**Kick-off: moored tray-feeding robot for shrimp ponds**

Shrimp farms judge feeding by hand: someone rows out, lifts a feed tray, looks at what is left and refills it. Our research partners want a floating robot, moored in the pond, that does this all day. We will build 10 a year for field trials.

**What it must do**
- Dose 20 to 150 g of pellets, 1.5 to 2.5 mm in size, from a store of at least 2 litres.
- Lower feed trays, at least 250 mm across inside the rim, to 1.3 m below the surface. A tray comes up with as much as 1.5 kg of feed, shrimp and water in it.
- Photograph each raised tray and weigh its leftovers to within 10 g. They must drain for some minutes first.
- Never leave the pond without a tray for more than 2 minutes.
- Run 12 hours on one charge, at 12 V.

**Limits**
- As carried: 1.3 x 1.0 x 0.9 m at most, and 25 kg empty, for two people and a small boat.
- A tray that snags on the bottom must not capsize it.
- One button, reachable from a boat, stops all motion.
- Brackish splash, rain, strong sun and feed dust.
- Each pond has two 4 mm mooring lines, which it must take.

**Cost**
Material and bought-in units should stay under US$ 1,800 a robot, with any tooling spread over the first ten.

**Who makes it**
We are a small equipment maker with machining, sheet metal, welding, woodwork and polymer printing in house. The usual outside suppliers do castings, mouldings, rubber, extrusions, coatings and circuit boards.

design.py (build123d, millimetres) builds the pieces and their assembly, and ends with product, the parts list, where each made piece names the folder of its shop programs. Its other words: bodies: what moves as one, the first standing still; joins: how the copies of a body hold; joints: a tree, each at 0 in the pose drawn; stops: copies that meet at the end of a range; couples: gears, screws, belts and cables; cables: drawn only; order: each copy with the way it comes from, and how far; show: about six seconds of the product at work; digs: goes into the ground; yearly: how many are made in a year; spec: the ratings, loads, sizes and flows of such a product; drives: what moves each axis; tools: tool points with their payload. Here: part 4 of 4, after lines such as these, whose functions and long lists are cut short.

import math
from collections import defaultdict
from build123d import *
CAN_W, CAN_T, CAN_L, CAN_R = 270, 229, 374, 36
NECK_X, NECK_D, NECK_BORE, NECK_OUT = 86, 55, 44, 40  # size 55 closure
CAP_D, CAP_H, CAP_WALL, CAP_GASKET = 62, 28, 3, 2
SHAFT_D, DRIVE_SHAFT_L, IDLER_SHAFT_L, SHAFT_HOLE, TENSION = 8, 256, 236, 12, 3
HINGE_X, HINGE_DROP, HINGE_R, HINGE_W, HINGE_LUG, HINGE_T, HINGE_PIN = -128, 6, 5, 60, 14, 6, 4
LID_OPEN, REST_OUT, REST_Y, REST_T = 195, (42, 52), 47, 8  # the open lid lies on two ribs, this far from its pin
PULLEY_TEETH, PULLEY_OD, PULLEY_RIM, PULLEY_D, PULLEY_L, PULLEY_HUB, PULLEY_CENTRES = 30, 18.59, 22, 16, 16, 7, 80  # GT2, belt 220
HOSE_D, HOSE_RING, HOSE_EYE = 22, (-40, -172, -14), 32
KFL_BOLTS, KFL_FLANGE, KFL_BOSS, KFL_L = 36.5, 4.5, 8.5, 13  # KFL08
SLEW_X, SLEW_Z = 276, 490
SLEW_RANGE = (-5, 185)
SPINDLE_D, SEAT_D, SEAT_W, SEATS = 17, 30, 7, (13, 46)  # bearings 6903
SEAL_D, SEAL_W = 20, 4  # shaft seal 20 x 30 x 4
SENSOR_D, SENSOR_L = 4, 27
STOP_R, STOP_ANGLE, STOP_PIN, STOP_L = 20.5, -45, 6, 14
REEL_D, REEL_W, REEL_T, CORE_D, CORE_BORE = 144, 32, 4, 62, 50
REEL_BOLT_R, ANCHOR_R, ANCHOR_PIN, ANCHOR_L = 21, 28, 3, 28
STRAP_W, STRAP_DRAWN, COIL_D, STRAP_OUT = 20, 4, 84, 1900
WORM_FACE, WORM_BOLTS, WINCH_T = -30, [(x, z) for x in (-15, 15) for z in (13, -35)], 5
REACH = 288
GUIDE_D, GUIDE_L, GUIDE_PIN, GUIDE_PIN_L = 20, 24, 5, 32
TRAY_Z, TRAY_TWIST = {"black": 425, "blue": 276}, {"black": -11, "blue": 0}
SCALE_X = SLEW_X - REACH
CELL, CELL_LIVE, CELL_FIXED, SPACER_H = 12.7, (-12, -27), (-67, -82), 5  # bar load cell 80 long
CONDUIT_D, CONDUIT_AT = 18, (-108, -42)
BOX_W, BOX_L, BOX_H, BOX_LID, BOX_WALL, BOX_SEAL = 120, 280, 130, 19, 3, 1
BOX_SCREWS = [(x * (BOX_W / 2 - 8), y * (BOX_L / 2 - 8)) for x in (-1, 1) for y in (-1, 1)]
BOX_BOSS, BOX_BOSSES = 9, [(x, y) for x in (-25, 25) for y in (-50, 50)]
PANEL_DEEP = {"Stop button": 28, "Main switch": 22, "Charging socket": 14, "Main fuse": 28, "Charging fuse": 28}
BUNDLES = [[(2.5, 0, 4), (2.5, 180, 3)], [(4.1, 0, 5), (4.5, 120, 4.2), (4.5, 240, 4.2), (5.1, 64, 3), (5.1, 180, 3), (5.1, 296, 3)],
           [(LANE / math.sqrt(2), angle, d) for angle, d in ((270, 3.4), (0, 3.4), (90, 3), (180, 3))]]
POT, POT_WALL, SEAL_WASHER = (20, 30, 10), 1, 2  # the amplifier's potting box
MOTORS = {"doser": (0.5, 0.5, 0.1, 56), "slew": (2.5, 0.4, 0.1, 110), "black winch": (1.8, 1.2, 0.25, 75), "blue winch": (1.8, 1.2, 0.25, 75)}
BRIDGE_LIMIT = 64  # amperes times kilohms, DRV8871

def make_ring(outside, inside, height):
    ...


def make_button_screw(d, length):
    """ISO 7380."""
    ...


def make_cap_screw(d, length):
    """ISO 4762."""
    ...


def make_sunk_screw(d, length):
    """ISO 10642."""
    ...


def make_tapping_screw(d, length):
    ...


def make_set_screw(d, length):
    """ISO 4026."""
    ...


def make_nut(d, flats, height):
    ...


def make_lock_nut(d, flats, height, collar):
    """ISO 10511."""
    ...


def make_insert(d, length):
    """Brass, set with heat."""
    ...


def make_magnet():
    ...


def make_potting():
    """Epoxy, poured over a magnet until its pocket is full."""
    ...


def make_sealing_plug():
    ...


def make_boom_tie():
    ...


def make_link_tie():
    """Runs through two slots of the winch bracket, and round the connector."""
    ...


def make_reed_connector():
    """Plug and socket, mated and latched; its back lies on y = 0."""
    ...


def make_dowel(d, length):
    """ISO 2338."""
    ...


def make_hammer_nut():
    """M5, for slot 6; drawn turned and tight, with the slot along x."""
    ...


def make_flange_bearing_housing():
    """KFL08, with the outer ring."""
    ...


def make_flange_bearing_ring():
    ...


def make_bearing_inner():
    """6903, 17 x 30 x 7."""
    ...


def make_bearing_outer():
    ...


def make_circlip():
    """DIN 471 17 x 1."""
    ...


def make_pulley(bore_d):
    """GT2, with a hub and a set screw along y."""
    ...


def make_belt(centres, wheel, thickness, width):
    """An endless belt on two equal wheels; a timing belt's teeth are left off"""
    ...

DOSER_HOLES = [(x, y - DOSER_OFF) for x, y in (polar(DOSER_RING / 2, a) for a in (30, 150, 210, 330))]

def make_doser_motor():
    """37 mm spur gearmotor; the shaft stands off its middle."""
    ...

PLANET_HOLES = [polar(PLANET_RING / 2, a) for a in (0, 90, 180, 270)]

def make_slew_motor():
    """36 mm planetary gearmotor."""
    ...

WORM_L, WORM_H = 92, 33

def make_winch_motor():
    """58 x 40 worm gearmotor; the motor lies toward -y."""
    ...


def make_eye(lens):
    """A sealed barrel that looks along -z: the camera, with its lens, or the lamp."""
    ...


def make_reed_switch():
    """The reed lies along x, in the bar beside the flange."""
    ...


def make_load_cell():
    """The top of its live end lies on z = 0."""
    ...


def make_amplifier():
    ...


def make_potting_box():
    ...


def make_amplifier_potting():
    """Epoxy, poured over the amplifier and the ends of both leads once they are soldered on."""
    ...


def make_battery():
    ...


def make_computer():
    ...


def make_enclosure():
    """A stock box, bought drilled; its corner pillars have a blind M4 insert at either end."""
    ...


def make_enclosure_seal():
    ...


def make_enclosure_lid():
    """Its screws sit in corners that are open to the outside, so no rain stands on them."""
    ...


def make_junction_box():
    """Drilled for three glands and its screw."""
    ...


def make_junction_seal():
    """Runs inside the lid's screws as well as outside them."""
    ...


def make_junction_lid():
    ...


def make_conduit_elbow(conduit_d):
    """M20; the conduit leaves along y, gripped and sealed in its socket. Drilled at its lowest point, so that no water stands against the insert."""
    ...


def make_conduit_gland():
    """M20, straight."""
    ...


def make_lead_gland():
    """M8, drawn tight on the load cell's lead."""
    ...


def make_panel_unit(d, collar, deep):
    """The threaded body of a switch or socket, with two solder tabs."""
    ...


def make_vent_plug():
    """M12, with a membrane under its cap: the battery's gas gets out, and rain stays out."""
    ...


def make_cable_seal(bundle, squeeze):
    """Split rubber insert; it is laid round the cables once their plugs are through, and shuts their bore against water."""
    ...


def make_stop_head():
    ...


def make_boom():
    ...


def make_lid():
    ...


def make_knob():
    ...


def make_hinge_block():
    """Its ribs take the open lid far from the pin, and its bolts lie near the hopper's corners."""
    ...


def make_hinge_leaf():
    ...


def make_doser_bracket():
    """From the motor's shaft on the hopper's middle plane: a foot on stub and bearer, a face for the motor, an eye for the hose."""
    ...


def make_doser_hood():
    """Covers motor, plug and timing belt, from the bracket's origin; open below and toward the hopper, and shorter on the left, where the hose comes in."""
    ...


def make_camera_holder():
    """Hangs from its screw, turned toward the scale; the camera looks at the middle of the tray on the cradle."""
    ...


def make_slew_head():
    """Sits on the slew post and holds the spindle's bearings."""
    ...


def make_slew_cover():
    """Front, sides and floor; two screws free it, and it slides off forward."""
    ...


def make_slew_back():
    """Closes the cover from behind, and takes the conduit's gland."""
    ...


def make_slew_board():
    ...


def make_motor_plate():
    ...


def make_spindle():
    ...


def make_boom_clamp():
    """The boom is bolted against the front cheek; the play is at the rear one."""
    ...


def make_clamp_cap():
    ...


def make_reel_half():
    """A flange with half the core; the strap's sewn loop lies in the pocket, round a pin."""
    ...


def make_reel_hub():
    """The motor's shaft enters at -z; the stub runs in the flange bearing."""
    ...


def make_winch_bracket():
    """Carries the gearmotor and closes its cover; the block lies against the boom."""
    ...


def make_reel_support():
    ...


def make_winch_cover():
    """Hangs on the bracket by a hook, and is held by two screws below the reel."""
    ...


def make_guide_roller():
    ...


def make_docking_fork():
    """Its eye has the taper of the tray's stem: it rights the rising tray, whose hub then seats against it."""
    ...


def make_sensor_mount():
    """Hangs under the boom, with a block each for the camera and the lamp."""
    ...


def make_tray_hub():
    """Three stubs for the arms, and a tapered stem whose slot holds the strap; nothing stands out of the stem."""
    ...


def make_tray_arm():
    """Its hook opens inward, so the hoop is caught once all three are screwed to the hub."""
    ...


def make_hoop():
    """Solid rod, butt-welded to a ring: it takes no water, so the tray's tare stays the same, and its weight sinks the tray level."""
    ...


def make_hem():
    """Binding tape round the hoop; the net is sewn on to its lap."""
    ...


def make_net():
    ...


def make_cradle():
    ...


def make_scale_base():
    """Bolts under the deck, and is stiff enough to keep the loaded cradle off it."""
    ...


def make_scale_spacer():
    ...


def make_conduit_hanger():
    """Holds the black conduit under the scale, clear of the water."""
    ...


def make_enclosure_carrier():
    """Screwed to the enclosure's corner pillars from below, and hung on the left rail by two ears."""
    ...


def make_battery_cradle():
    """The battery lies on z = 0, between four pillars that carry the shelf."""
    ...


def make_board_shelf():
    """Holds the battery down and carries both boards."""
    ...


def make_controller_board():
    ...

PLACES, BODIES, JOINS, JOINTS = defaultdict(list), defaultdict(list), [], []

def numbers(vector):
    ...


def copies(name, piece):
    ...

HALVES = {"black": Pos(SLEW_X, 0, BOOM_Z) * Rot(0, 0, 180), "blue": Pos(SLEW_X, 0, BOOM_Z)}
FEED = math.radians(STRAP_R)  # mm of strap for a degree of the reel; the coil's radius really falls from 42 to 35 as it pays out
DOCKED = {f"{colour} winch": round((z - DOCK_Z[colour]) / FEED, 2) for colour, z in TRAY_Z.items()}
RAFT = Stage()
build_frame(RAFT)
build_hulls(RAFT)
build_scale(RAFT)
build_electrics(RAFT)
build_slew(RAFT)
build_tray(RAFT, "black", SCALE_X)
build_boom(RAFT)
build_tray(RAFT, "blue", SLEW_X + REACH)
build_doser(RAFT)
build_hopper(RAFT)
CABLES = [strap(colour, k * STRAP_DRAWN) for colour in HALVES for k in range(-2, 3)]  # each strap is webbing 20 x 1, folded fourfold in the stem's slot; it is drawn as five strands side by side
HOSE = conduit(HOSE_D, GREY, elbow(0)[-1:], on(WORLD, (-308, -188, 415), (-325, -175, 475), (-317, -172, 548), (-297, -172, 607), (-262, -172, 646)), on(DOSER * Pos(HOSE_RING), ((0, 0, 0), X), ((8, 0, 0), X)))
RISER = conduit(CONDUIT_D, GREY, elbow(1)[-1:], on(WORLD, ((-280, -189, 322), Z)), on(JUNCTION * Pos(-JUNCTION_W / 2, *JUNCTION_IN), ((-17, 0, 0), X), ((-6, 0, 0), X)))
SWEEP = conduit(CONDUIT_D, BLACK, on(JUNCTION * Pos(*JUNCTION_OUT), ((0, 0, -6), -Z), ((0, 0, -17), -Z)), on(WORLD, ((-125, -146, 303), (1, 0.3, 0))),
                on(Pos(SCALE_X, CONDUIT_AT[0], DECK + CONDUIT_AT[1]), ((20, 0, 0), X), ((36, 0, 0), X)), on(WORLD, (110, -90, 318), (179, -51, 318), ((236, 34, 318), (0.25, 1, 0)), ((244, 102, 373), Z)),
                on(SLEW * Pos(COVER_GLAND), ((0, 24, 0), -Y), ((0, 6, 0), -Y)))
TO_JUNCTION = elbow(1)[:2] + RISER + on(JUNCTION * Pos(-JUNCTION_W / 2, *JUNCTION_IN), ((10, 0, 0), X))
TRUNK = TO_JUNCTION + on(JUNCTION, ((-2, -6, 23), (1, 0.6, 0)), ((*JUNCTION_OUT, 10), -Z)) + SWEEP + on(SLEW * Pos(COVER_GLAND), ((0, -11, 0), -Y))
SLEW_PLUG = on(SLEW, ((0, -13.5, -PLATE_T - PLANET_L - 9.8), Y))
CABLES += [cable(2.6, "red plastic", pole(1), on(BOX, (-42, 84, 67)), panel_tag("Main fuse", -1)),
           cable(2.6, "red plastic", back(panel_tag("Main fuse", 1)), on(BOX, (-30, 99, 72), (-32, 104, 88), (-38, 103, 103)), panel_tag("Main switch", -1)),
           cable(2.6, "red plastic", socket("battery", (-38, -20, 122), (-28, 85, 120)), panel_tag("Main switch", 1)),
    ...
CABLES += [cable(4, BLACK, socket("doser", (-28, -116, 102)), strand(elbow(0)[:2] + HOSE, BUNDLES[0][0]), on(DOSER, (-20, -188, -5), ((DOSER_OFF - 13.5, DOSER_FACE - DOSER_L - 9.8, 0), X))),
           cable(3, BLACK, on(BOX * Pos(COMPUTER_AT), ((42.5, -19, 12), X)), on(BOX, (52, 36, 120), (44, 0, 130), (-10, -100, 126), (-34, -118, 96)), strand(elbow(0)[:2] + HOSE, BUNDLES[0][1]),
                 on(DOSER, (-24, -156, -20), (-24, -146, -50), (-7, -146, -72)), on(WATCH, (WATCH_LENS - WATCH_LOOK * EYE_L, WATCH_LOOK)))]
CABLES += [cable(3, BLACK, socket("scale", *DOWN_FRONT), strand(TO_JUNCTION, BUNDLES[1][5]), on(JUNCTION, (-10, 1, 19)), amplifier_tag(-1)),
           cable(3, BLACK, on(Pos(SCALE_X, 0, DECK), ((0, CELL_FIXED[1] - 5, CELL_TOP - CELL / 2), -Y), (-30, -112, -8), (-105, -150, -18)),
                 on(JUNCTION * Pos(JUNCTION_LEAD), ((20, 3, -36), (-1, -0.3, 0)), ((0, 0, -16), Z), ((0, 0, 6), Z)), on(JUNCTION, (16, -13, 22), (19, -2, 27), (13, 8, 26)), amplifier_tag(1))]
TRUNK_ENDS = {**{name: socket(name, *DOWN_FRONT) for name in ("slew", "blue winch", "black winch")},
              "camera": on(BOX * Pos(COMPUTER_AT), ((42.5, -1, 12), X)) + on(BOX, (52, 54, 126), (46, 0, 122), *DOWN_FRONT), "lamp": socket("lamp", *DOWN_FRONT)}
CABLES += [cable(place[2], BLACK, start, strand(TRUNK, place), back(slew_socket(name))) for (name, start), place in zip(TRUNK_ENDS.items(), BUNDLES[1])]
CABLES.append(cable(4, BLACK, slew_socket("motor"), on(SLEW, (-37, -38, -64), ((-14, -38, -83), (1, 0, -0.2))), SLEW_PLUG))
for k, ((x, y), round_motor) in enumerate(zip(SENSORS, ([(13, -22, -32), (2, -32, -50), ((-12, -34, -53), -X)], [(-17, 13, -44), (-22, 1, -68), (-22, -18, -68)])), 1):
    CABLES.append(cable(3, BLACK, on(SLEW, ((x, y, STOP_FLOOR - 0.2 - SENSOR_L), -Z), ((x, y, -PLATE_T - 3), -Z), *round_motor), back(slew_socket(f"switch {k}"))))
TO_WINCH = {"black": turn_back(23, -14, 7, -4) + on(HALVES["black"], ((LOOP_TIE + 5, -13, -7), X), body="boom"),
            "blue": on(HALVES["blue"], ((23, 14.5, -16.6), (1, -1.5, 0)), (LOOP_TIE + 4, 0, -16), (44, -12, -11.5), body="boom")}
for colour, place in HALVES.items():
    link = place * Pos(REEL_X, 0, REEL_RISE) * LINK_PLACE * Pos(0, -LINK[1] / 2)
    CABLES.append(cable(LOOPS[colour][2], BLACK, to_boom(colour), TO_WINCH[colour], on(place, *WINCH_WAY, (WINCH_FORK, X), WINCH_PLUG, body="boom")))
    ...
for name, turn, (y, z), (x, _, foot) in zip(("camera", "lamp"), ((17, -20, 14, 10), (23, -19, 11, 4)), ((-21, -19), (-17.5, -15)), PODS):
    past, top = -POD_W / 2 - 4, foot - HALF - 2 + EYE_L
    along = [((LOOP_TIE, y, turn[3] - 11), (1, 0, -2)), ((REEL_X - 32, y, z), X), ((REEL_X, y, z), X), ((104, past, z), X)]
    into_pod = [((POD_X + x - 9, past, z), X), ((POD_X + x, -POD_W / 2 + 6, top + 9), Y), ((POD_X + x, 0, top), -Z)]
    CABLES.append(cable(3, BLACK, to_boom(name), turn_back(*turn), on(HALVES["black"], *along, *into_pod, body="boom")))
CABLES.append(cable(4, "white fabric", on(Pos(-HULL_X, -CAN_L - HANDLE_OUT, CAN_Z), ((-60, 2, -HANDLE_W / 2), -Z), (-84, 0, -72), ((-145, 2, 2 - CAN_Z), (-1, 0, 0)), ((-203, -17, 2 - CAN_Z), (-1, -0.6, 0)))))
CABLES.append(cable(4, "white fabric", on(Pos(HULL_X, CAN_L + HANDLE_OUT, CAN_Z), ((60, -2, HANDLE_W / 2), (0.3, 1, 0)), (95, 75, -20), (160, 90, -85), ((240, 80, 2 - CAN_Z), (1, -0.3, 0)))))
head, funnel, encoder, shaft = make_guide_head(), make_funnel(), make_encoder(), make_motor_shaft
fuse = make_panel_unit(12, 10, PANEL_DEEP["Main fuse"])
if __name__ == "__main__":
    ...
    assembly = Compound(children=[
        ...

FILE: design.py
        *copies("Flange bearing", make_flange_bearing_housing()),  # Flange bearing
        *copies("Flange bearing ring", make_flange_bearing_ring()),  # Flange bearing ring
        *copies("Motor pulley", make_pulley(6)),  # Motor pulley
        *copies("Roller pulley", make_pulley(SHAFT_D)),  # Roller pulley
        *copies("Timing belt", make_belt(PULLEY_CENTRES, PULLEY_OD, 0.63, 6)),  # Timing belt
        *copies("Doser bracket", make_doser_bracket()),  # Doser bracket
        *copies("Doser hood", make_doser_hood()),  # Doser hood
        *copies("Doser motor", make_doser_motor()),  # Doser motor
        *copies("Doser motor shaft", shaft(6, 5.5, 6, 21, 12)),  # Doser motor shaft
        *copies("Doser encoder", encoder),  # Doser encoder
        *copies("Lid", make_lid()),  # Lid
        *copies("Knob", make_knob()),  # Knob
        *copies("Hinge block", make_hinge_block()),  # Hinge block
        *copies("Hinge leaf", make_hinge_leaf()),  # Hinge leaf
        *copies("Camera holder", make_camera_holder()),  # Camera holder
        *copies("Slew head", make_slew_head()),  # Slew head
        *copies("Slew cover", make_slew_cover()),  # Slew cover
        *copies("Slew back", make_slew_back()),  # Slew back
        *copies("Slew board", make_slew_board()),  # Slew board
        *copies("Motor plate", make_motor_plate()),  # Motor plate
        *copies("Spindle", make_spindle()),  # Spindle
        *copies("Bearing outer ring", make_bearing_outer()),  # Bearing outer ring
        *copies("Bearing inner ring", make_bearing_inner()),  # Bearing inner ring
        *copies("Shaft seal", make_ring(SEAT_D, SEAL_D, SEAL_W)),  # Shaft seal
        *copies("Circlip", make_circlip()),  # Circlip
        *copies("Slew motor", make_slew_motor()),  # Slew motor
        *copies("Slew motor shaft", shaft(SHAFT_D, 7, 12, 20, 15)),  # Slew motor shaft
        *copies("Slew encoder", encoder),  # Slew encoder
        *copies("Inductive switch", make_dowel(SENSOR_D, SENSOR_L)),  # Inductive switch
        *copies("Boom clamp", make_boom_clamp()),  # Boom clamp
        *copies("Clamp cap", make_clamp_cap()),  # Clamp cap
        *copies("Sealing plug", make_sealing_plug()),  # Sealing plug
        *copies("Boom", make_boom()),  # Boom
        *copies("Boom tie", make_boom_tie()),  # Boom tie
        *copies("Winch bracket", make_winch_bracket()),  # Winch bracket
        *copies("Winch motor", make_winch_motor()),  # Winch motor
        *copies("Winch motor shaft", shaft(SHAFT_D, 7, WORM_H - 3, 15, 12)),  # Winch motor shaft
        *copies("Winch encoder", encoder),  # Winch encoder
        *copies("Winch cover", make_winch_cover()),  # Winch cover
        *copies("Reed connector", make_reed_connector()),  # Reed connector
        *copies("Connector tie", make_link_tie()),  # Connector tie
        *copies("Reel hub", make_reel_hub()),  # Reel hub
        *copies("Reel half", make_reel_half()),  # Reel half
        *copies("Strap coil", make_ring(COIL_D, CORE_D - 1.5, STRAP_W)),  # Strap coil
        *copies("Reel support", make_reel_support()),  # Reel support
        *copies("Black head", head),  # Black head
        *copies("Blue head", head),  # Blue head
        *copies("Black funnel", funnel),  # Black funnel
        *copies("Blue funnel", funnel),  # Blue funnel
        *copies("Guide roller", make_guide_roller()),  # Guide roller
        *copies("Reed switch", make_reed_switch()),  # Reed switch
        *copies("Docking fork", make_docking_fork()),  # Docking fork
        *copies("Sensor mount", make_sensor_mount()),  # Sensor mount
        *copies("Camera", make_eye(8)),  # Camera
        *copies("Lamp", make_eye(12)),  # Lamp
        *copies("Tray hub", make_tray_hub()),  # Tray hub
        *copies("Tray arm", make_tray_arm()),  # Tray arm
        *copies("Hoop", make_hoop()),  # Hoop
        *copies("Hem", make_hem()),  # Hem
        *copies("Net", make_net()),  # Net
        *copies("Magnet", make_magnet()),  # Magnet
        *copies("Potting", make_potting()),  # Potting
        *copies("Cradle", make_cradle()),  # Cradle
        *copies("Scale spacer", make_scale_spacer()),  # Scale spacer
        *copies("Load cell", make_load_cell()),  # Load cell
        *copies("Scale base", make_scale_base()),  # Scale base
        *copies("Conduit hanger", make_conduit_hanger()),  # Conduit hanger
        *copies("Enclosure", make_enclosure()),  # Enclosure
        *copies("Enclosure carrier", make_enclosure_carrier()),  # Enclosure carrier
        *copies("Enclosure seal", make_enclosure_seal()),  # Enclosure seal
        *copies("Enclosure lid", make_enclosure_lid()),  # Enclosure lid
        *copies("Battery cradle", make_battery_cradle()),  # Battery cradle
        *copies("Battery", make_battery()),  # Battery
        *copies("Board shelf", make_board_shelf()),  # Board shelf
        *copies("Controller board", make_controller_board()),  # Controller board
        *copies("Computer", make_computer()),  # Computer
        *copies("Stop button", make_panel_unit(16, 4, PANEL_DEEP["Stop button"])),  # Stop button
        *copies("Stop head", make_stop_head()),  # Stop head
        *copies("Main switch", make_panel_unit(16, 3, PANEL_DEEP["Main switch"])),  # Main switch
        *copies("Charging socket", make_panel_unit(8, 2, PANEL_DEEP["Charging socket"])),  # Charging socket
        *copies("Main fuse", fuse),  # Main fuse
        *copies("Charging fuse", fuse),  # Charging fuse
        *copies("Vent plug", make_vent_plug()),  # Vent plug
        *copies("Hose seal", make_cable_seal(BUNDLES[0], 0.7)),  # Hose seal
        *copies("Trunk seal", make_cable_seal(BUNDLES[1], 0.3)),  # Trunk seal
        *copies("Slew seal", make_cable_seal(BUNDLES[1][:-1], 0.4)),  # Slew seal
        *copies("Boom seal", make_cable_seal(BUNDLES[2], 0.5)),  # Boom seal
        *copies("Panel nut M12", make_nut(12, 15, 3)),  # Panel nut M12
        *copies("Panel nut M16", make_nut(16, 19, 3)),  # Panel nut M16
        *copies("Panel nut M8", make_nut(8, 11, 2)),  # Panel nut M8
        *copies("Conduit elbow", make_conduit_elbow(HOSE_D)),  # Conduit elbow
        *copies("Trunk elbow", make_conduit_elbow(CONDUIT_D)),  # Trunk elbow
        *copies("Conduit gland", make_conduit_gland()),  # Conduit gland
        *copies("Lock nut M20", make_nut(20, 24, 5)),  # Lock nut M20
        *copies("Junction box", make_junction_box()),  # Junction box
        *copies("Junction lid", make_junction_lid()),  # Junction lid
        *copies("Junction seal", make_junction_seal()),  # Junction seal
        *copies("Lead gland", make_lead_gland()),  # Lead gland
        *copies("Lead gland nut", make_nut(8, 11, 3)),  # Lead gland nut
        *copies("Sealing washer", make_ring(11, 5, SEAL_WASHER)),  # Sealing washer
        *copies("Potting box", make_potting_box()),  # Potting box
        *copies("Amplifier", make_amplifier()),  # Amplifier
        *copies("Amplifier potting", make_amplifier_potting()),  # Amplifier potting
        *copies("Hammer nut", make_hammer_nut()),  # Hammer nut
        *copies("Screw M5x8", make_button_screw(5, 8)),  # Screw M5x8
        *copies("Screw M5x10", make_button_screw(5, 10)),  # Screw M5x10
        *copies("Screw M5x12", make_button_screw(5, 12)),  # Screw M5x12
        *copies("Screw M5x20", make_button_screw(5, 20)),  # Screw M5x20
        *copies("Screw M5x25", make_button_screw(5, 25)),  # Screw M5x25
        *copies("Screw M5x35", make_button_screw(5, 35)),  # Screw M5x35
        *copies("Screw M4x8", make_button_screw(4, 8)),  # Screw M4x8
        *copies("Screw M4x10", make_button_screw(4, 10)),  # Screw M4x10
        *copies("Screw M4x16", make_button_screw(4, 16)),  # Screw M4x16
        *copies("Patch screw M4x16", make_button_screw(4, 16)),  # Patch screw M4x16
        *copies("Screw M4x20", make_button_screw(4, 20)),  # Screw M4x20
        *copies("Screw M3x8", make_button_screw(3, 8)),  # Screw M3x8
        *copies("Screw M3x10", make_button_screw(3, 10)),  # Screw M3x10
        *copies("Screw M3x12", make_button_screw(3, 12)),  # Screw M3x12
        *copies("Cap screw M3x20", make_cap_screw(3, 20)),  # Cap screw M3x20
        *copies("Sunk screw M5x10", make_sunk_screw(5, 10)),  # Sunk screw M5x10
        *copies("Set screw M3x4", make_set_screw(3, 4)),  # Set screw M3x4
        *copies("Set screw M4x5", make_set_screw(4, 5)),  # Set screw M4x5
        *copies("Set screw M5x5", make_set_screw(5, 5)),  # Set screw M5x5
        *copies("Tapping screw 6.5", make_tapping_screw(2.2, 6.5)),  # Tapping screw 6.5
        *copies("Tapping screw 9.5", make_tapping_screw(2.9, 9.5)),  # Tapping screw 9.5
        *copies("Tapping screw 13", make_tapping_screw(2.9, 13)),  # Tapping screw 13
        *copies("Lock nut M5", make_lock_nut(5, 8, 4.7, 6.2)),  # Lock nut M5
        *copies("Large washer M5", make_ring(15, 5.3, 1)),  # Large washer M5
        *copies("Washer M4", make_ring(9, 4.3, 0.8)),  # Washer M4
        *copies("Lock nut M4", make_lock_nut(4, 7, 3.2, 5)),  # Lock nut M4
        *copies("Lock nut M3", make_lock_nut(3, 5.5, 2.4, 4)),  # Lock nut M3
        *copies("Insert M3", make_insert(3, 6)),  # Insert M3
        *copies("Dowel 3x28", make_dowel(ANCHOR_PIN, ANCHOR_L)),  # Dowel 3x28
        *copies("Dowel 6x14", make_dowel(STOP_PIN, STOP_L)),  # Dowel 6x14
        *copies("Dowel 4x60", make_dowel(HINGE_PIN, HINGE_W)),  # Dowel 4x60
        *copies("Dowel 5x32", make_dowel(GUIDE_PIN, GUIDE_PIN_L)),  # Dowel 5x32
    ])


def made(material, finish, *names, **words):
    return {name: {"folder": name.lower().replace(" ", "_"), "material": material, "finish": finish, **words} for name in names}


def unit(bought, material, finish, grams, *threads, **words):
    return {"bought": bought, "material": material, "finish": finish, "grams": grams, **({"threads": list(threads)} if threads else {}), **words}


def thread(male, d, pitch, start, end):
    return {"male": male, "d": d, "pitch": pitch, "from": numbers(start), "to": numbers(end)}


def tapped(d, spots, top, depth):
    return [thread(False, d, {3: 0.5, 4: 0.7, 5: 0.8}[d], (x, y, top), (x, y, top - depth)) for x, y in spots]


def torques(motor):
    """Rated and peak, as far as the bridge's current limit allows."""
    rated, amperes, idle, kilohms = MOTORS[motor]
    peak = round(rated * (BRIDGE_LIMIT / kilohms - idle) / (amperes - idle), 1)
    return {"rated": min(rated, peak), "peak": peak}


DOSER_UNIT = "spur gear motor 37D, 12 V, 60 rpm, 0.5 N m, with Hall encoder for 3.5 to 20 V"
SLEW_UNIT = "planetary gear motor 36 mm, 12 V, 5 rpm, 2.5 N m, encoder"
WINCH_UNIT = "worm gear motor 12 V 30 rpm, 1.8 N m, 58 x 40, shaft 8 mm, encoder"
FLANGE_UNIT = "oval flanged bearing unit KFL08, shaft 8, sealed"
BOX_UNIT = "enclosure 280 x 120 x 150, polycarbonate, IP65, with lid and seal, screws outside the seal"
JUNCTION_UNIT = "junction box 54 x 56 x 39, IP65, with lid and seal"
STOP_UNIT = "emergency stop button 16 mm, 30 mm head, twist release, 1 NC, IP65"
PULLEY_THREAD = [thread(False, 3, 0.5, (0, d / 2, PULLEY_HUB / 2), (0, PULLEY_D / 2, PULLEY_HUB / 2)) for d in (6, SHAFT_D)]
# Liquid thread locker cracks acrylic and polycarbonate, so only the set screws of the slew and the winches get any. Every screw through the hopper's walls has a lock nut or a dry nylon patch,
# and gets 0.6 N m at most beyond that drag: 600 N on a large washer are 4 MPa in the acrylic.
STAINLESS = {"material": "stainless steel 304"}  # A2, for the brackish water
BLACK_SCREW = {**STAINLESS, "finish": "blackened steel"}

product = {
    "name": "Floating tray feeder for shrimp ponds",
    "yearly": 10,
    "pieces": {
        **made("aluminium 6063-T6", "aluminium", "Saddle bar", "Short bar", "Post", "Mast", "Cross rail", "Side rail", "Hopper post", "Bearer", "Slew post", "Boom"),
        **made("acrylic", "clear", "Hopper wall", "Hopper end", "Hinge wall", "Belt bed"),
        **made("aluminium 6061-T6", "aluminium", "Roller tube", "Roller hub", "Knob", "Spindle", "Reel hub"),
        **made("aluminium 5052-H32", "aluminium", "Lid", "Motor plate", "Scale base", "Enclosure carrier"),
        **made("aluminium 5052-H32", "#f1f0f6 paint", "Cradle"),
        **made("aluminium 6063-T6", "#f1f0f6 paint", "Hoop"),
        **made("stainless steel 316", "stainless steel", "Drive shaft", "Idler shaft"),
        **made("stainless steel 304", "stainless steel", "Nut plate"),
        **made("acetal (POM)", "black plastic", "Guide roller"),
        **made("fabric", "#e0e0ff clear fabric", "Net"),  # polyester mesh of 0.8 mm that drains, drawn and formed as a closed sheet
        **made("FR4", "green", "Controller board", "Slew board"),
        **made("PETG", "#e6e5ee plastic", "Corner plate", "Doser bracket", "Boom clamp", "Clamp cap", "Winch bracket", "Reel half", "Reel support", "Sensor mount", "Scale spacer"),
        **made("PETG", "#c9c9c8 plastic", "Conduit hanger", "Battery cradle", "Board shelf"),
        **made("PETG", "#9c9ba6 plastic", "Winch cover", "Doser hood"),
        **made("PETG", "#ee7d1e plastic", "Trough"),
        **made("PETG", "#05b4ea plastic", "Slew head", "Slew cover", "Slew back"),
        **made("PETG", "#17161c plastic", "Hinge block", "Hinge leaf", "Camera holder", "Docking fork", "Tray hub", "Tray arm"),
        **made("PETG", "#17161c plastic", "Black head", folder="guide_head"),
        **made("PETG", "#17161c plastic", "Black funnel", folder="funnel"),
        **made("PETG", "#1c4f9c plastic", "Blue head", folder="guide_head"),
        **made("PETG", "#1c4f9c plastic", "Blue funnel", folder="funnel"),
        "Jerrycan": unit("jerrycan 20 L, HDPE, neck 55", "HDPE", "#e3e3ec plastic", 900, thread(True, NECK_D, 6, (NECK_X, -CAN_L - NECK_OUT, 0), (NECK_X, 22 - CAN_L - NECK_OUT, 0))),
        "Cap": unit("screw cap 55 for a jerrycan", "HDPE", "#eeecf0 plastic", 22, thread(False, NECK_D, 6, (0, 0, -CAP_GASKET), (0, 0, CAP_WALL - CAP_H))),
        "Cap gasket": unit("flat gasket 54.5 x 44 x 2.5, EPDM", "rubber EPDM", "black rubber", 2.5),
        "Can tie": unit("four cable ties 3.6 x 370, nylon, 180 N, chained head to tail", "pa66", "#f4f2f4 plastic", 5.5, flexible=True),
        "Hull tie": unit("braided lacing tape 3 x 0.5, polyester, 500 N, 1.5 m off the spool", "fabric", "#f4f2f4 fabric", 2, flexible=True),
        "Boom tie": unit("cable tie 3.6 x 140, nylon, 180 N", "pa66", "black plastic", 0.7, flexible=True),
        "Connector tie": unit("cable tie 2.5 x 100, nylon, 80 N", "pa66", "black plastic", 0.3, flexible=True),
        "Corner bracket": unit("corner bracket 20 x 20 for profile 20, die-cast", "aluminium A380", "#3a3a40 paint", 7),
        "End cap": unit("end cap for profile 20, TPE", "TPE", "#55545a rubber", 1),
        "Sealing plug": unit("sealing plug for a 6 mm hole, EPDM", "rubber EPDM", "#05b4ea rubber", 0.3),
        "Hammer nut": unit("hammer nut for profile 20, slot 6, M5, stainless steel", "stainless steel 304", "stainless steel", 1, *tapped(5, [(0, 0)], 1.3, 4.4)),  # its screw gets anti-seize paste
        "Conveyor band": unit("endless conveyor belt 170 x 402 x 1.5, silicone on a polyester back, food grade", "silicone", "#b4492f rubber", 115, flexible=True),
        "Timing belt": unit("timing belt round-tooth 2 mm, 6 wide, endless, 220 long, 110 teeth", "rubber", "black rubber", 1.5, flexible=True),
        "Motor pulley": unit("timing pulley GT2, 30 teeth, 6 mm belt, bore 6", "aluminium 6061", "aluminium", 9, PULLEY_THREAD[0]),
        "Roller pulley": unit("timing pulley GT2, 30 teeth, 6 mm belt, bore 8", "aluminium 6061", "aluminium", 8, PULLEY_THREAD[1]),
        "Flange bearing": unit(FLANGE_UNIT, "zinc", "#2e2c30 paint", 24),
        "Flange bearing ring": unit(FLANGE_UNIT, "stainless steel 420", "steel", 8, thread(False, 3, 0.5, (0, SHAFT_D / 2, KFL_L - 2.2), (0, 6.5, KFL_L - 2.2))),
        "Doser motor": unit(DOSER_UNIT, "steel", "#8b8a90 paint", 150, *tapped(3, DOSER_HOLES, 0, 3)),
        "Doser motor shaft": unit(DOSER_UNIT, "steel", "steel", 8),
        "Doser encoder": unit(DOSER_UNIT, "pa6", "black plastic", 12),
        "Slew motor": unit(SLEW_UNIT, "steel", "nickel", 330, *tapped(3, PLANET_HOLES, 0, 7)),
        "Slew motor shaft": unit(SLEW_UNIT, "steel", "steel", 13),
        "Slew encoder": unit(SLEW_UNIT, "pa6", "black plastic", 12),
        "Winch motor": unit(WINCH_UNIT, "zinc", "zinc alloy", 390, *tapped(4, WORM_BOLTS, 0, 6)),
        "Winch motor shaft": unit(WINCH_UNIT, "steel", "steel", 18),
        "Winch encoder": unit(WINCH_UNIT, "pa6", "black plastic", 12),
        "Bearing outer ring": {"bought": "BEARING 6903"},  # sealed and stainless
        "Bearing inner ring": {"bought": "BEARING 6903"},
        "Shaft seal": unit("rotary shaft seal 20 x 30 x 4, nbr", "rubber NBR", "black rubber", 3),
        "Circlip": unit("external circlip for shaft 17, DIN 471, stainless", "stainless spring steel 301", "stainless steel", 0.8, flexible=True),
        "Inductive switch": unit("inductive proximity switch 4 x 27, range 1.5 mm, 10 to 30 V, NPN open collector, IP67, three-core lead", "stainless steel 304", "stainless steel", 3),
        "Reed switch": unit("reed switch 23 x 14 x 6, sealed, side flange, closes at 1.5 mT, 100 V 0.5 A", "pa6", "black plastic", 3),
        "Reed connector": unit("sealed wire-to-wire connector, 2 ways, pitch 2, keyed and latched, IP67, 3 A", "pa66", "#e8e6dc plastic", 2),
        "Strap coil": unit("webbing tape 20 x 1, polyester, 3 m", "fabric", "black fabric", 40, flexible=True),
        "Hem": unit("binding tape 40 x 1, polyester", "fabric", "#f1effa fabric", 14, flexible=True),
        "Camera": unit("USB camera 16 x 34, 2 megapixel, lens at least 90 degrees across the picture's short side, 5 V 0.7 W, IP67, flexible PUR lead with a 4-way plug 10 x 4.5 and an angled USB adapter", "aluminium 6061", "black paint", 14),
        "Lamp": unit("LED lamp 16 x 34, white, 12 V 1 W, IP67, flexible PUR lead", "aluminium 6061", "black paint", 12),
        "Magnet": {"bought": "MAGNET 12x2"},
        "Potting": unit("epoxy potting resin, 0.1 ml", "resin", "black plastic", 0.13),
        "Load cell": unit("bar load cell 5 kg, 80 x 12.7 x 12.7, potted, IP67", "aluminium 6061", "aluminium", 30, *tapped(4, [(0, y) for y in CELL_LIVE + CELL_FIXED], 0, CELL)),
        "Amplifier": unit("load cell amplifier module HX711, 3.3 V", "FR4", "green plastic", 3),
        "Potting box": unit("potting box 30 x 20 x 10", "ABS", "black plastic", 1.5),
        "Amplifier potting": unit("epoxy potting resin, 3.5 ml", "resin", "black plastic", 4),
        "Enclosure": unit(BOX_UNIT, "PC", "#ece8ea plastic", 520, *tapped(4, BOX_SCREWS, BOX_H, 12), *tapped(4, BOX_SCREWS, 12, 12), *tapped(4, BOX_BOSSES, BOX_BOSS, 7)),
        "Enclosure lid": unit(BOX_UNIT, "PC", "#ece8ea plastic", 170),
        "Enclosure seal": unit(BOX_UNIT, "rubber EPDM", "grey rubber", 3),
        "Junction box": unit(JUNCTION_UNIT, "ABS", "#8f9aa8 plastic", 22),
        "Junction lid": unit(JUNCTION_UNIT, "ABS", "#8f9aa8 plastic", 10),
        "Junction seal": unit(JUNCTION_UNIT, "rubber EPDM", "grey rubber", 0.7),
        "Lead gland": unit("cable gland M8 x 1.25 for 2.5 to 5 mm cable, nylon, IP68", "pa6", "black plastic", 1.5, thread(True, 8, 1.25, (0, 0, -6), (0, 0, 0))),
        "Lead gland nut": unit("gland lock nut M8 x 1.25", "pa6", "black plastic", 0.3, thread(False, 8, 1.25, (0, 0, 0), (0, 0, 3))),
        "Sealing washer": unit("sealing washer M5, 11 x 2, stainless with bonded EPDM", "stainless steel 304", "stainless steel", 0.6),
        "Battery": unit("sealed lead battery 12 V 7 Ah, 151 x 65 x 94", "ABS", "black plastic", 2150),
        "Computer": unit("single-board computer Raspberry Pi 4, 5 V 4 W, with heat sink", "FR4", "green plastic", 50),
        "Stop button": unit(STOP_UNIT, "pa6", "yellow plastic", 10, thread(True, 16, 1, (0, 0, -10), (0, 0, 0))),
        "Stop head": unit(STOP_UNIT, "pa6", "red plastic", 6),
        "Main switch": unit("latching push switch 16 mm, 12 V 10 A, IP65", "stainless steel 304", "stainless steel", 14, thread(True, 16, 1, (0, 0, -10), (0, 0, 0))),
        "Charging socket": unit("DC panel socket 5.5 x 2.1, M8, 12 V 3 A, IP65", "brass", "nickel", 4, thread(True, 8, 0.75, (0, 0, -10), (0, 0, 0))),
        "Main fuse": unit("panel fuse holder 5 x 20, M12, IP67, with fuse T 10 A", "pa6", "black plastic", 7, thread(True, 12, 1, (0, 0, -10), (0, 0, 0))),
        "Charging fuse": unit("panel fuse holder 5 x 20, M12, IP67, with fuse T 2.5 A", "pa6", "black plastic", 7, thread(True, 12, 1, (0, 0, -10), (0, 0, 0))),
        "Vent plug": unit("membrane vent plug M12, IP67", "pa6", "grey plastic", 2, thread(True, 12, 1, (0, 0, -10), (0, 0, 0))),
        "Hose seal": unit("split sealing insert M20 for two cables, EPDM", "rubber EPDM", "black rubber", 1.6),
        "Trunk seal": unit("split sealing insert M20 for six cables, EPDM", "rubber EPDM", "black rubber", 1.4),
        "Slew seal": unit("split sealing insert M20 for five cables, EPDM", "rubber EPDM", "black rubber", 1.2),
        "Boom seal": unit("split sealing insert M20 for four cables, EPDM", "rubber EPDM", "black rubber", 1.4),
        "Panel nut M12": unit("panel nut M12 x 1", "brass", "nickel", 2, thread(False, 12, 1, (0, 0, 0), (0, 0, 3))),
        "Panel nut M16": unit("panel nut M16 x 1", "brass", "nickel", 3, thread(False, 16, 1, (0, 0, 0), (0, 0, 3))),
        "Panel nut M8": unit("panel nut M8 x 0.75", "brass", "nickel", 1, thread(False, 8, 0.75, (0, 0, 0), (0, 0, 2))),
        **{name: unit(f"conduit elbow M20 x 1.5 for {d} mm conduit, with claws and sealing ring", "pa6", "#8a8894 plastic", 16, thread(True, 20, 1.5, (0, 0, -10), (0, 0, 0)))
           for name, d in (("Conduit elbow", HOSE_D), ("Trunk elbow", CONDUIT_D))},
        "Conduit gland": unit("conduit gland M20 x 1.5 for 18 mm conduit, with claws and sealing ring, IP65", "pa6", "black plastic", 8, thread(True, 20, 1.5, (0, 0, -10), (0, 0, 0))),
        "Lock nut M20": unit("gland lock nut M20 x 1.5", "pa6", "grey plastic", 2, thread(False, 20, 1.5, (0, 0, 0), (0, 0, 5))),
        **{name: {"bought": "ISO7380 " + name.split()[-1], **BLACK_SCREW} for name in PLACES if name.startswith("Screw")},
        "Screw M5x12": {"bought": "ISO7380 M5x12", **STAINLESS},
        **{name: {"bought": "ISO4026 " + name.split()[-1], **STAINLESS} for name in PLACES if name.startswith("Set screw")},
        **{name: {"bought": "ISO2338 " + name.split()[-1], "material": "stainless steel 420"} for name in PLACES if name.startswith("Dowel")},
        "Cap screw M3x20": {"bought": "ISO4762 M3x20", **BLACK_SCREW},
        "Patch screw M4x16": {"bought": "ISO7380 M4x16", **BLACK_SCREW},  # with a dry nylon patch, DIN 267-28
        "Sunk screw M5x10": {"bought": "ISO10642 M5x10", **STAINLESS},
        "Tapping screw 6.5": {"bought": "TAPPING 2.2x6.5", **STAINLESS},
        "Tapping screw 9.5": {"bought": "TAPPING 2.9x9.5", **BLACK_SCREW},
        "Tapping screw 13": {"bought": "TAPPING 2.9x13", **BLACK_SCREW},
        "Lock nut M5": {"bought": "ISO7040 M5", **STAINLESS},
        "Large washer M5": unit("large or penny washer ISO7093 M5, 15 x 1", "stainless steel 304", "stainless steel", 1.2),
        "Washer M4": {"bought": "ISO7089 M4", **STAINLESS},
        "Lock nut M4": {"bought": "ISO10511 M4", **STAINLESS},
        "Lock nut M3": {"bought": "ISO10511 M3", **STAINLESS},
        "Insert M3": {"bought": "INSERT M3x6"},
    },
    "bodies": dict(BODIES),
    "joins": JOINS,
    "joints": JOINTS,
    "stops": [{"joint": "lid", "at": 0, "between": ["Lid-1", "Hopper end-1"]},
              {"joint": "lid", "at": LID_OPEN, "between": ["Lid-1", "Hinge block-1"]},
              *[{"joint": "slew", "at": end, "between": ["Dowel 6x14-1", "Slew head-1"]} for end in SLEW_RANGE]],
    "couples": [{"follows": "drive roller", "drive": "doser", "between": ["Roller pulley-1", "Motor pulley-1"], "belt": "Timing belt-1"},
                {"follows": "idler roller", "drive": "drive roller", "between": ["Roller tube-2", "Roller tube-1"], "belt": "Conveyor band-1"},
                *[{"follows": f"{colour} strap", "drive": f"{colour} winch", "ratio": round(FEED, 4), "drum": f"Reel half-{2 * k}"} for k, colour in enumerate(HALVES, 1)]],
    "drives": [{"joint": "doser", "by": ["Doser motor-1", "Doser motor shaft-1"], **torques("doser"), "speed": 360},
               {"joint": "slew", "by": ["Slew motor-1", "Slew motor shaft-1"], **torques("slew"), "speed": 30},
               *[{"joint": f"{colour} winch", "by": [f"Winch motor-{k}", f"Winch motor shaft-{k}"], **torques(f"{colour} winch"), "speed": 180} for k, colour in enumerate(HALVES, 1)]],

    "tools": [{"on": f"Tray hub-{k}", "at": [x, 0, z], "payload_kg": 1.5} for k, (x, z) in enumerate(zip((SCALE_X, SLEW_X + REACH), TRAY_Z.values()), 1)],
    "digs": [copy for colour in HALVES for copy in BODIES[f"{colour} tray"]],
    # Rails: 12 V 10 A from the 7 Ah battery, through the 10 A main fuse at the battery, the main switch and the board's fuse F1; the charging socket branches off behind the main fuse, through its own of 2.5 A;
    # 12 V for the drives, through soft-start switch Q5 and relay K1 in series: the stop button and switch Q2 hold both, so either one alone stops the drives, and the contact closes without current;
    # from that rail 12 V 0.3 A for the lamp, the inductive switches and the doser's encoder, through the resetting fuse F2;
    # 5 V 3 A from converter U5 for the microcontroller and, through switch Q3, for computer and cameras; 3.3 V 0.3 A from the microcontroller module for the other encoders, reed switches and amplifier.
    # The microcontroller wakes relay and computer for each change of trays, and docks both trays when the battery falls to 11.9 V. At 11.05 V (11.2 at most) monitor U6 turns U5 off, and with it every load;
    # it starts from 11.6 V (11.8 at most), so a battery that has not yet docked the trays always starts.
    # Doser motor (limited to 1.1 A) and encoder: bridge U1, socket "doser", 6 x 0.14 mm2 in the grey hose. This plug has only an open hood over it, so it has no 3.3 V, and its signal comes in through 100 k. Fixed camera: the computer's USB, grey hose.
    # Five cables run through the grey and black conduits and plug into the slew board, under the slew cover; everything beyond has a plug of its own there.
    # Slew motor (limited to 0.6 A), encoder and both inductive switches: bridge U2, socket "slew", 10 x 0.14 mm2; on the slew board "motor" (6 ways), "switch 1" and "switch 2" (3 ways each).
    # Winch motors (limited to 0.85 A), encoders and reed switches: bridges U3 and U4, sockets "black winch" and "blue winch", 7 x 0.14 mm2; from the slew board 8 x 0.08 mm2 through the loop. The worms hold, so there are no brakes.
    # A reed switch closes 8 to 16 mm before its tray is home, and the winch then draws the stem slowly on to its seat.
    # A drive that meets its limit stalls, its encoder stops, and the microcontroller turns it off. Cores of 0.14 mm2 bear 2 A, and of 0.08 mm2 1.4 A; every plug passes the 15 mm bores end on, before the split inserts go in.
    # Lamp (0.1 A): switch Q1, socket "lamp", slew board, loop. Boom camera: the computer's USB, slew board, loop. Load cell: potted amplifier in the junction box, socket "scale". Computer: 5 V and serial line, socket "computer".
    "cables": CABLES,
    "order": RAFT.steps,
    "show": [{"move": {"doser": 720}, "seconds": 1.2, "steady": True},
             {"move": DOCKED, "seconds": 1.2},
             {"move": {"slew": 180}, "seconds": 2.4},
             {"move": {"black winch": 420, "blue winch": round((TRAY_Z["blue"] - TRAY_Z["black"]) / FEED, 1)}, "seconds": 1.8}],
    # It draws 0.4 W asleep and 7.7 W awake, for 10 minutes in 30 at most, and the motors and the lamp add 0.2 W: 3 W on average, or 43% of the battery in 12 hours.
    "spec": {"grams": 18000, "volts": 12, "watts": 3, "run_hours": 12,
             "loads": [{"on": "Tray hub-2", "newtons": 20, "way": [0, 0, -1], "at": [SLEW_X + REACH, 0, TRAY_Z["blue"]]}, {"joint": "lid", "newtons": 30}]},
}
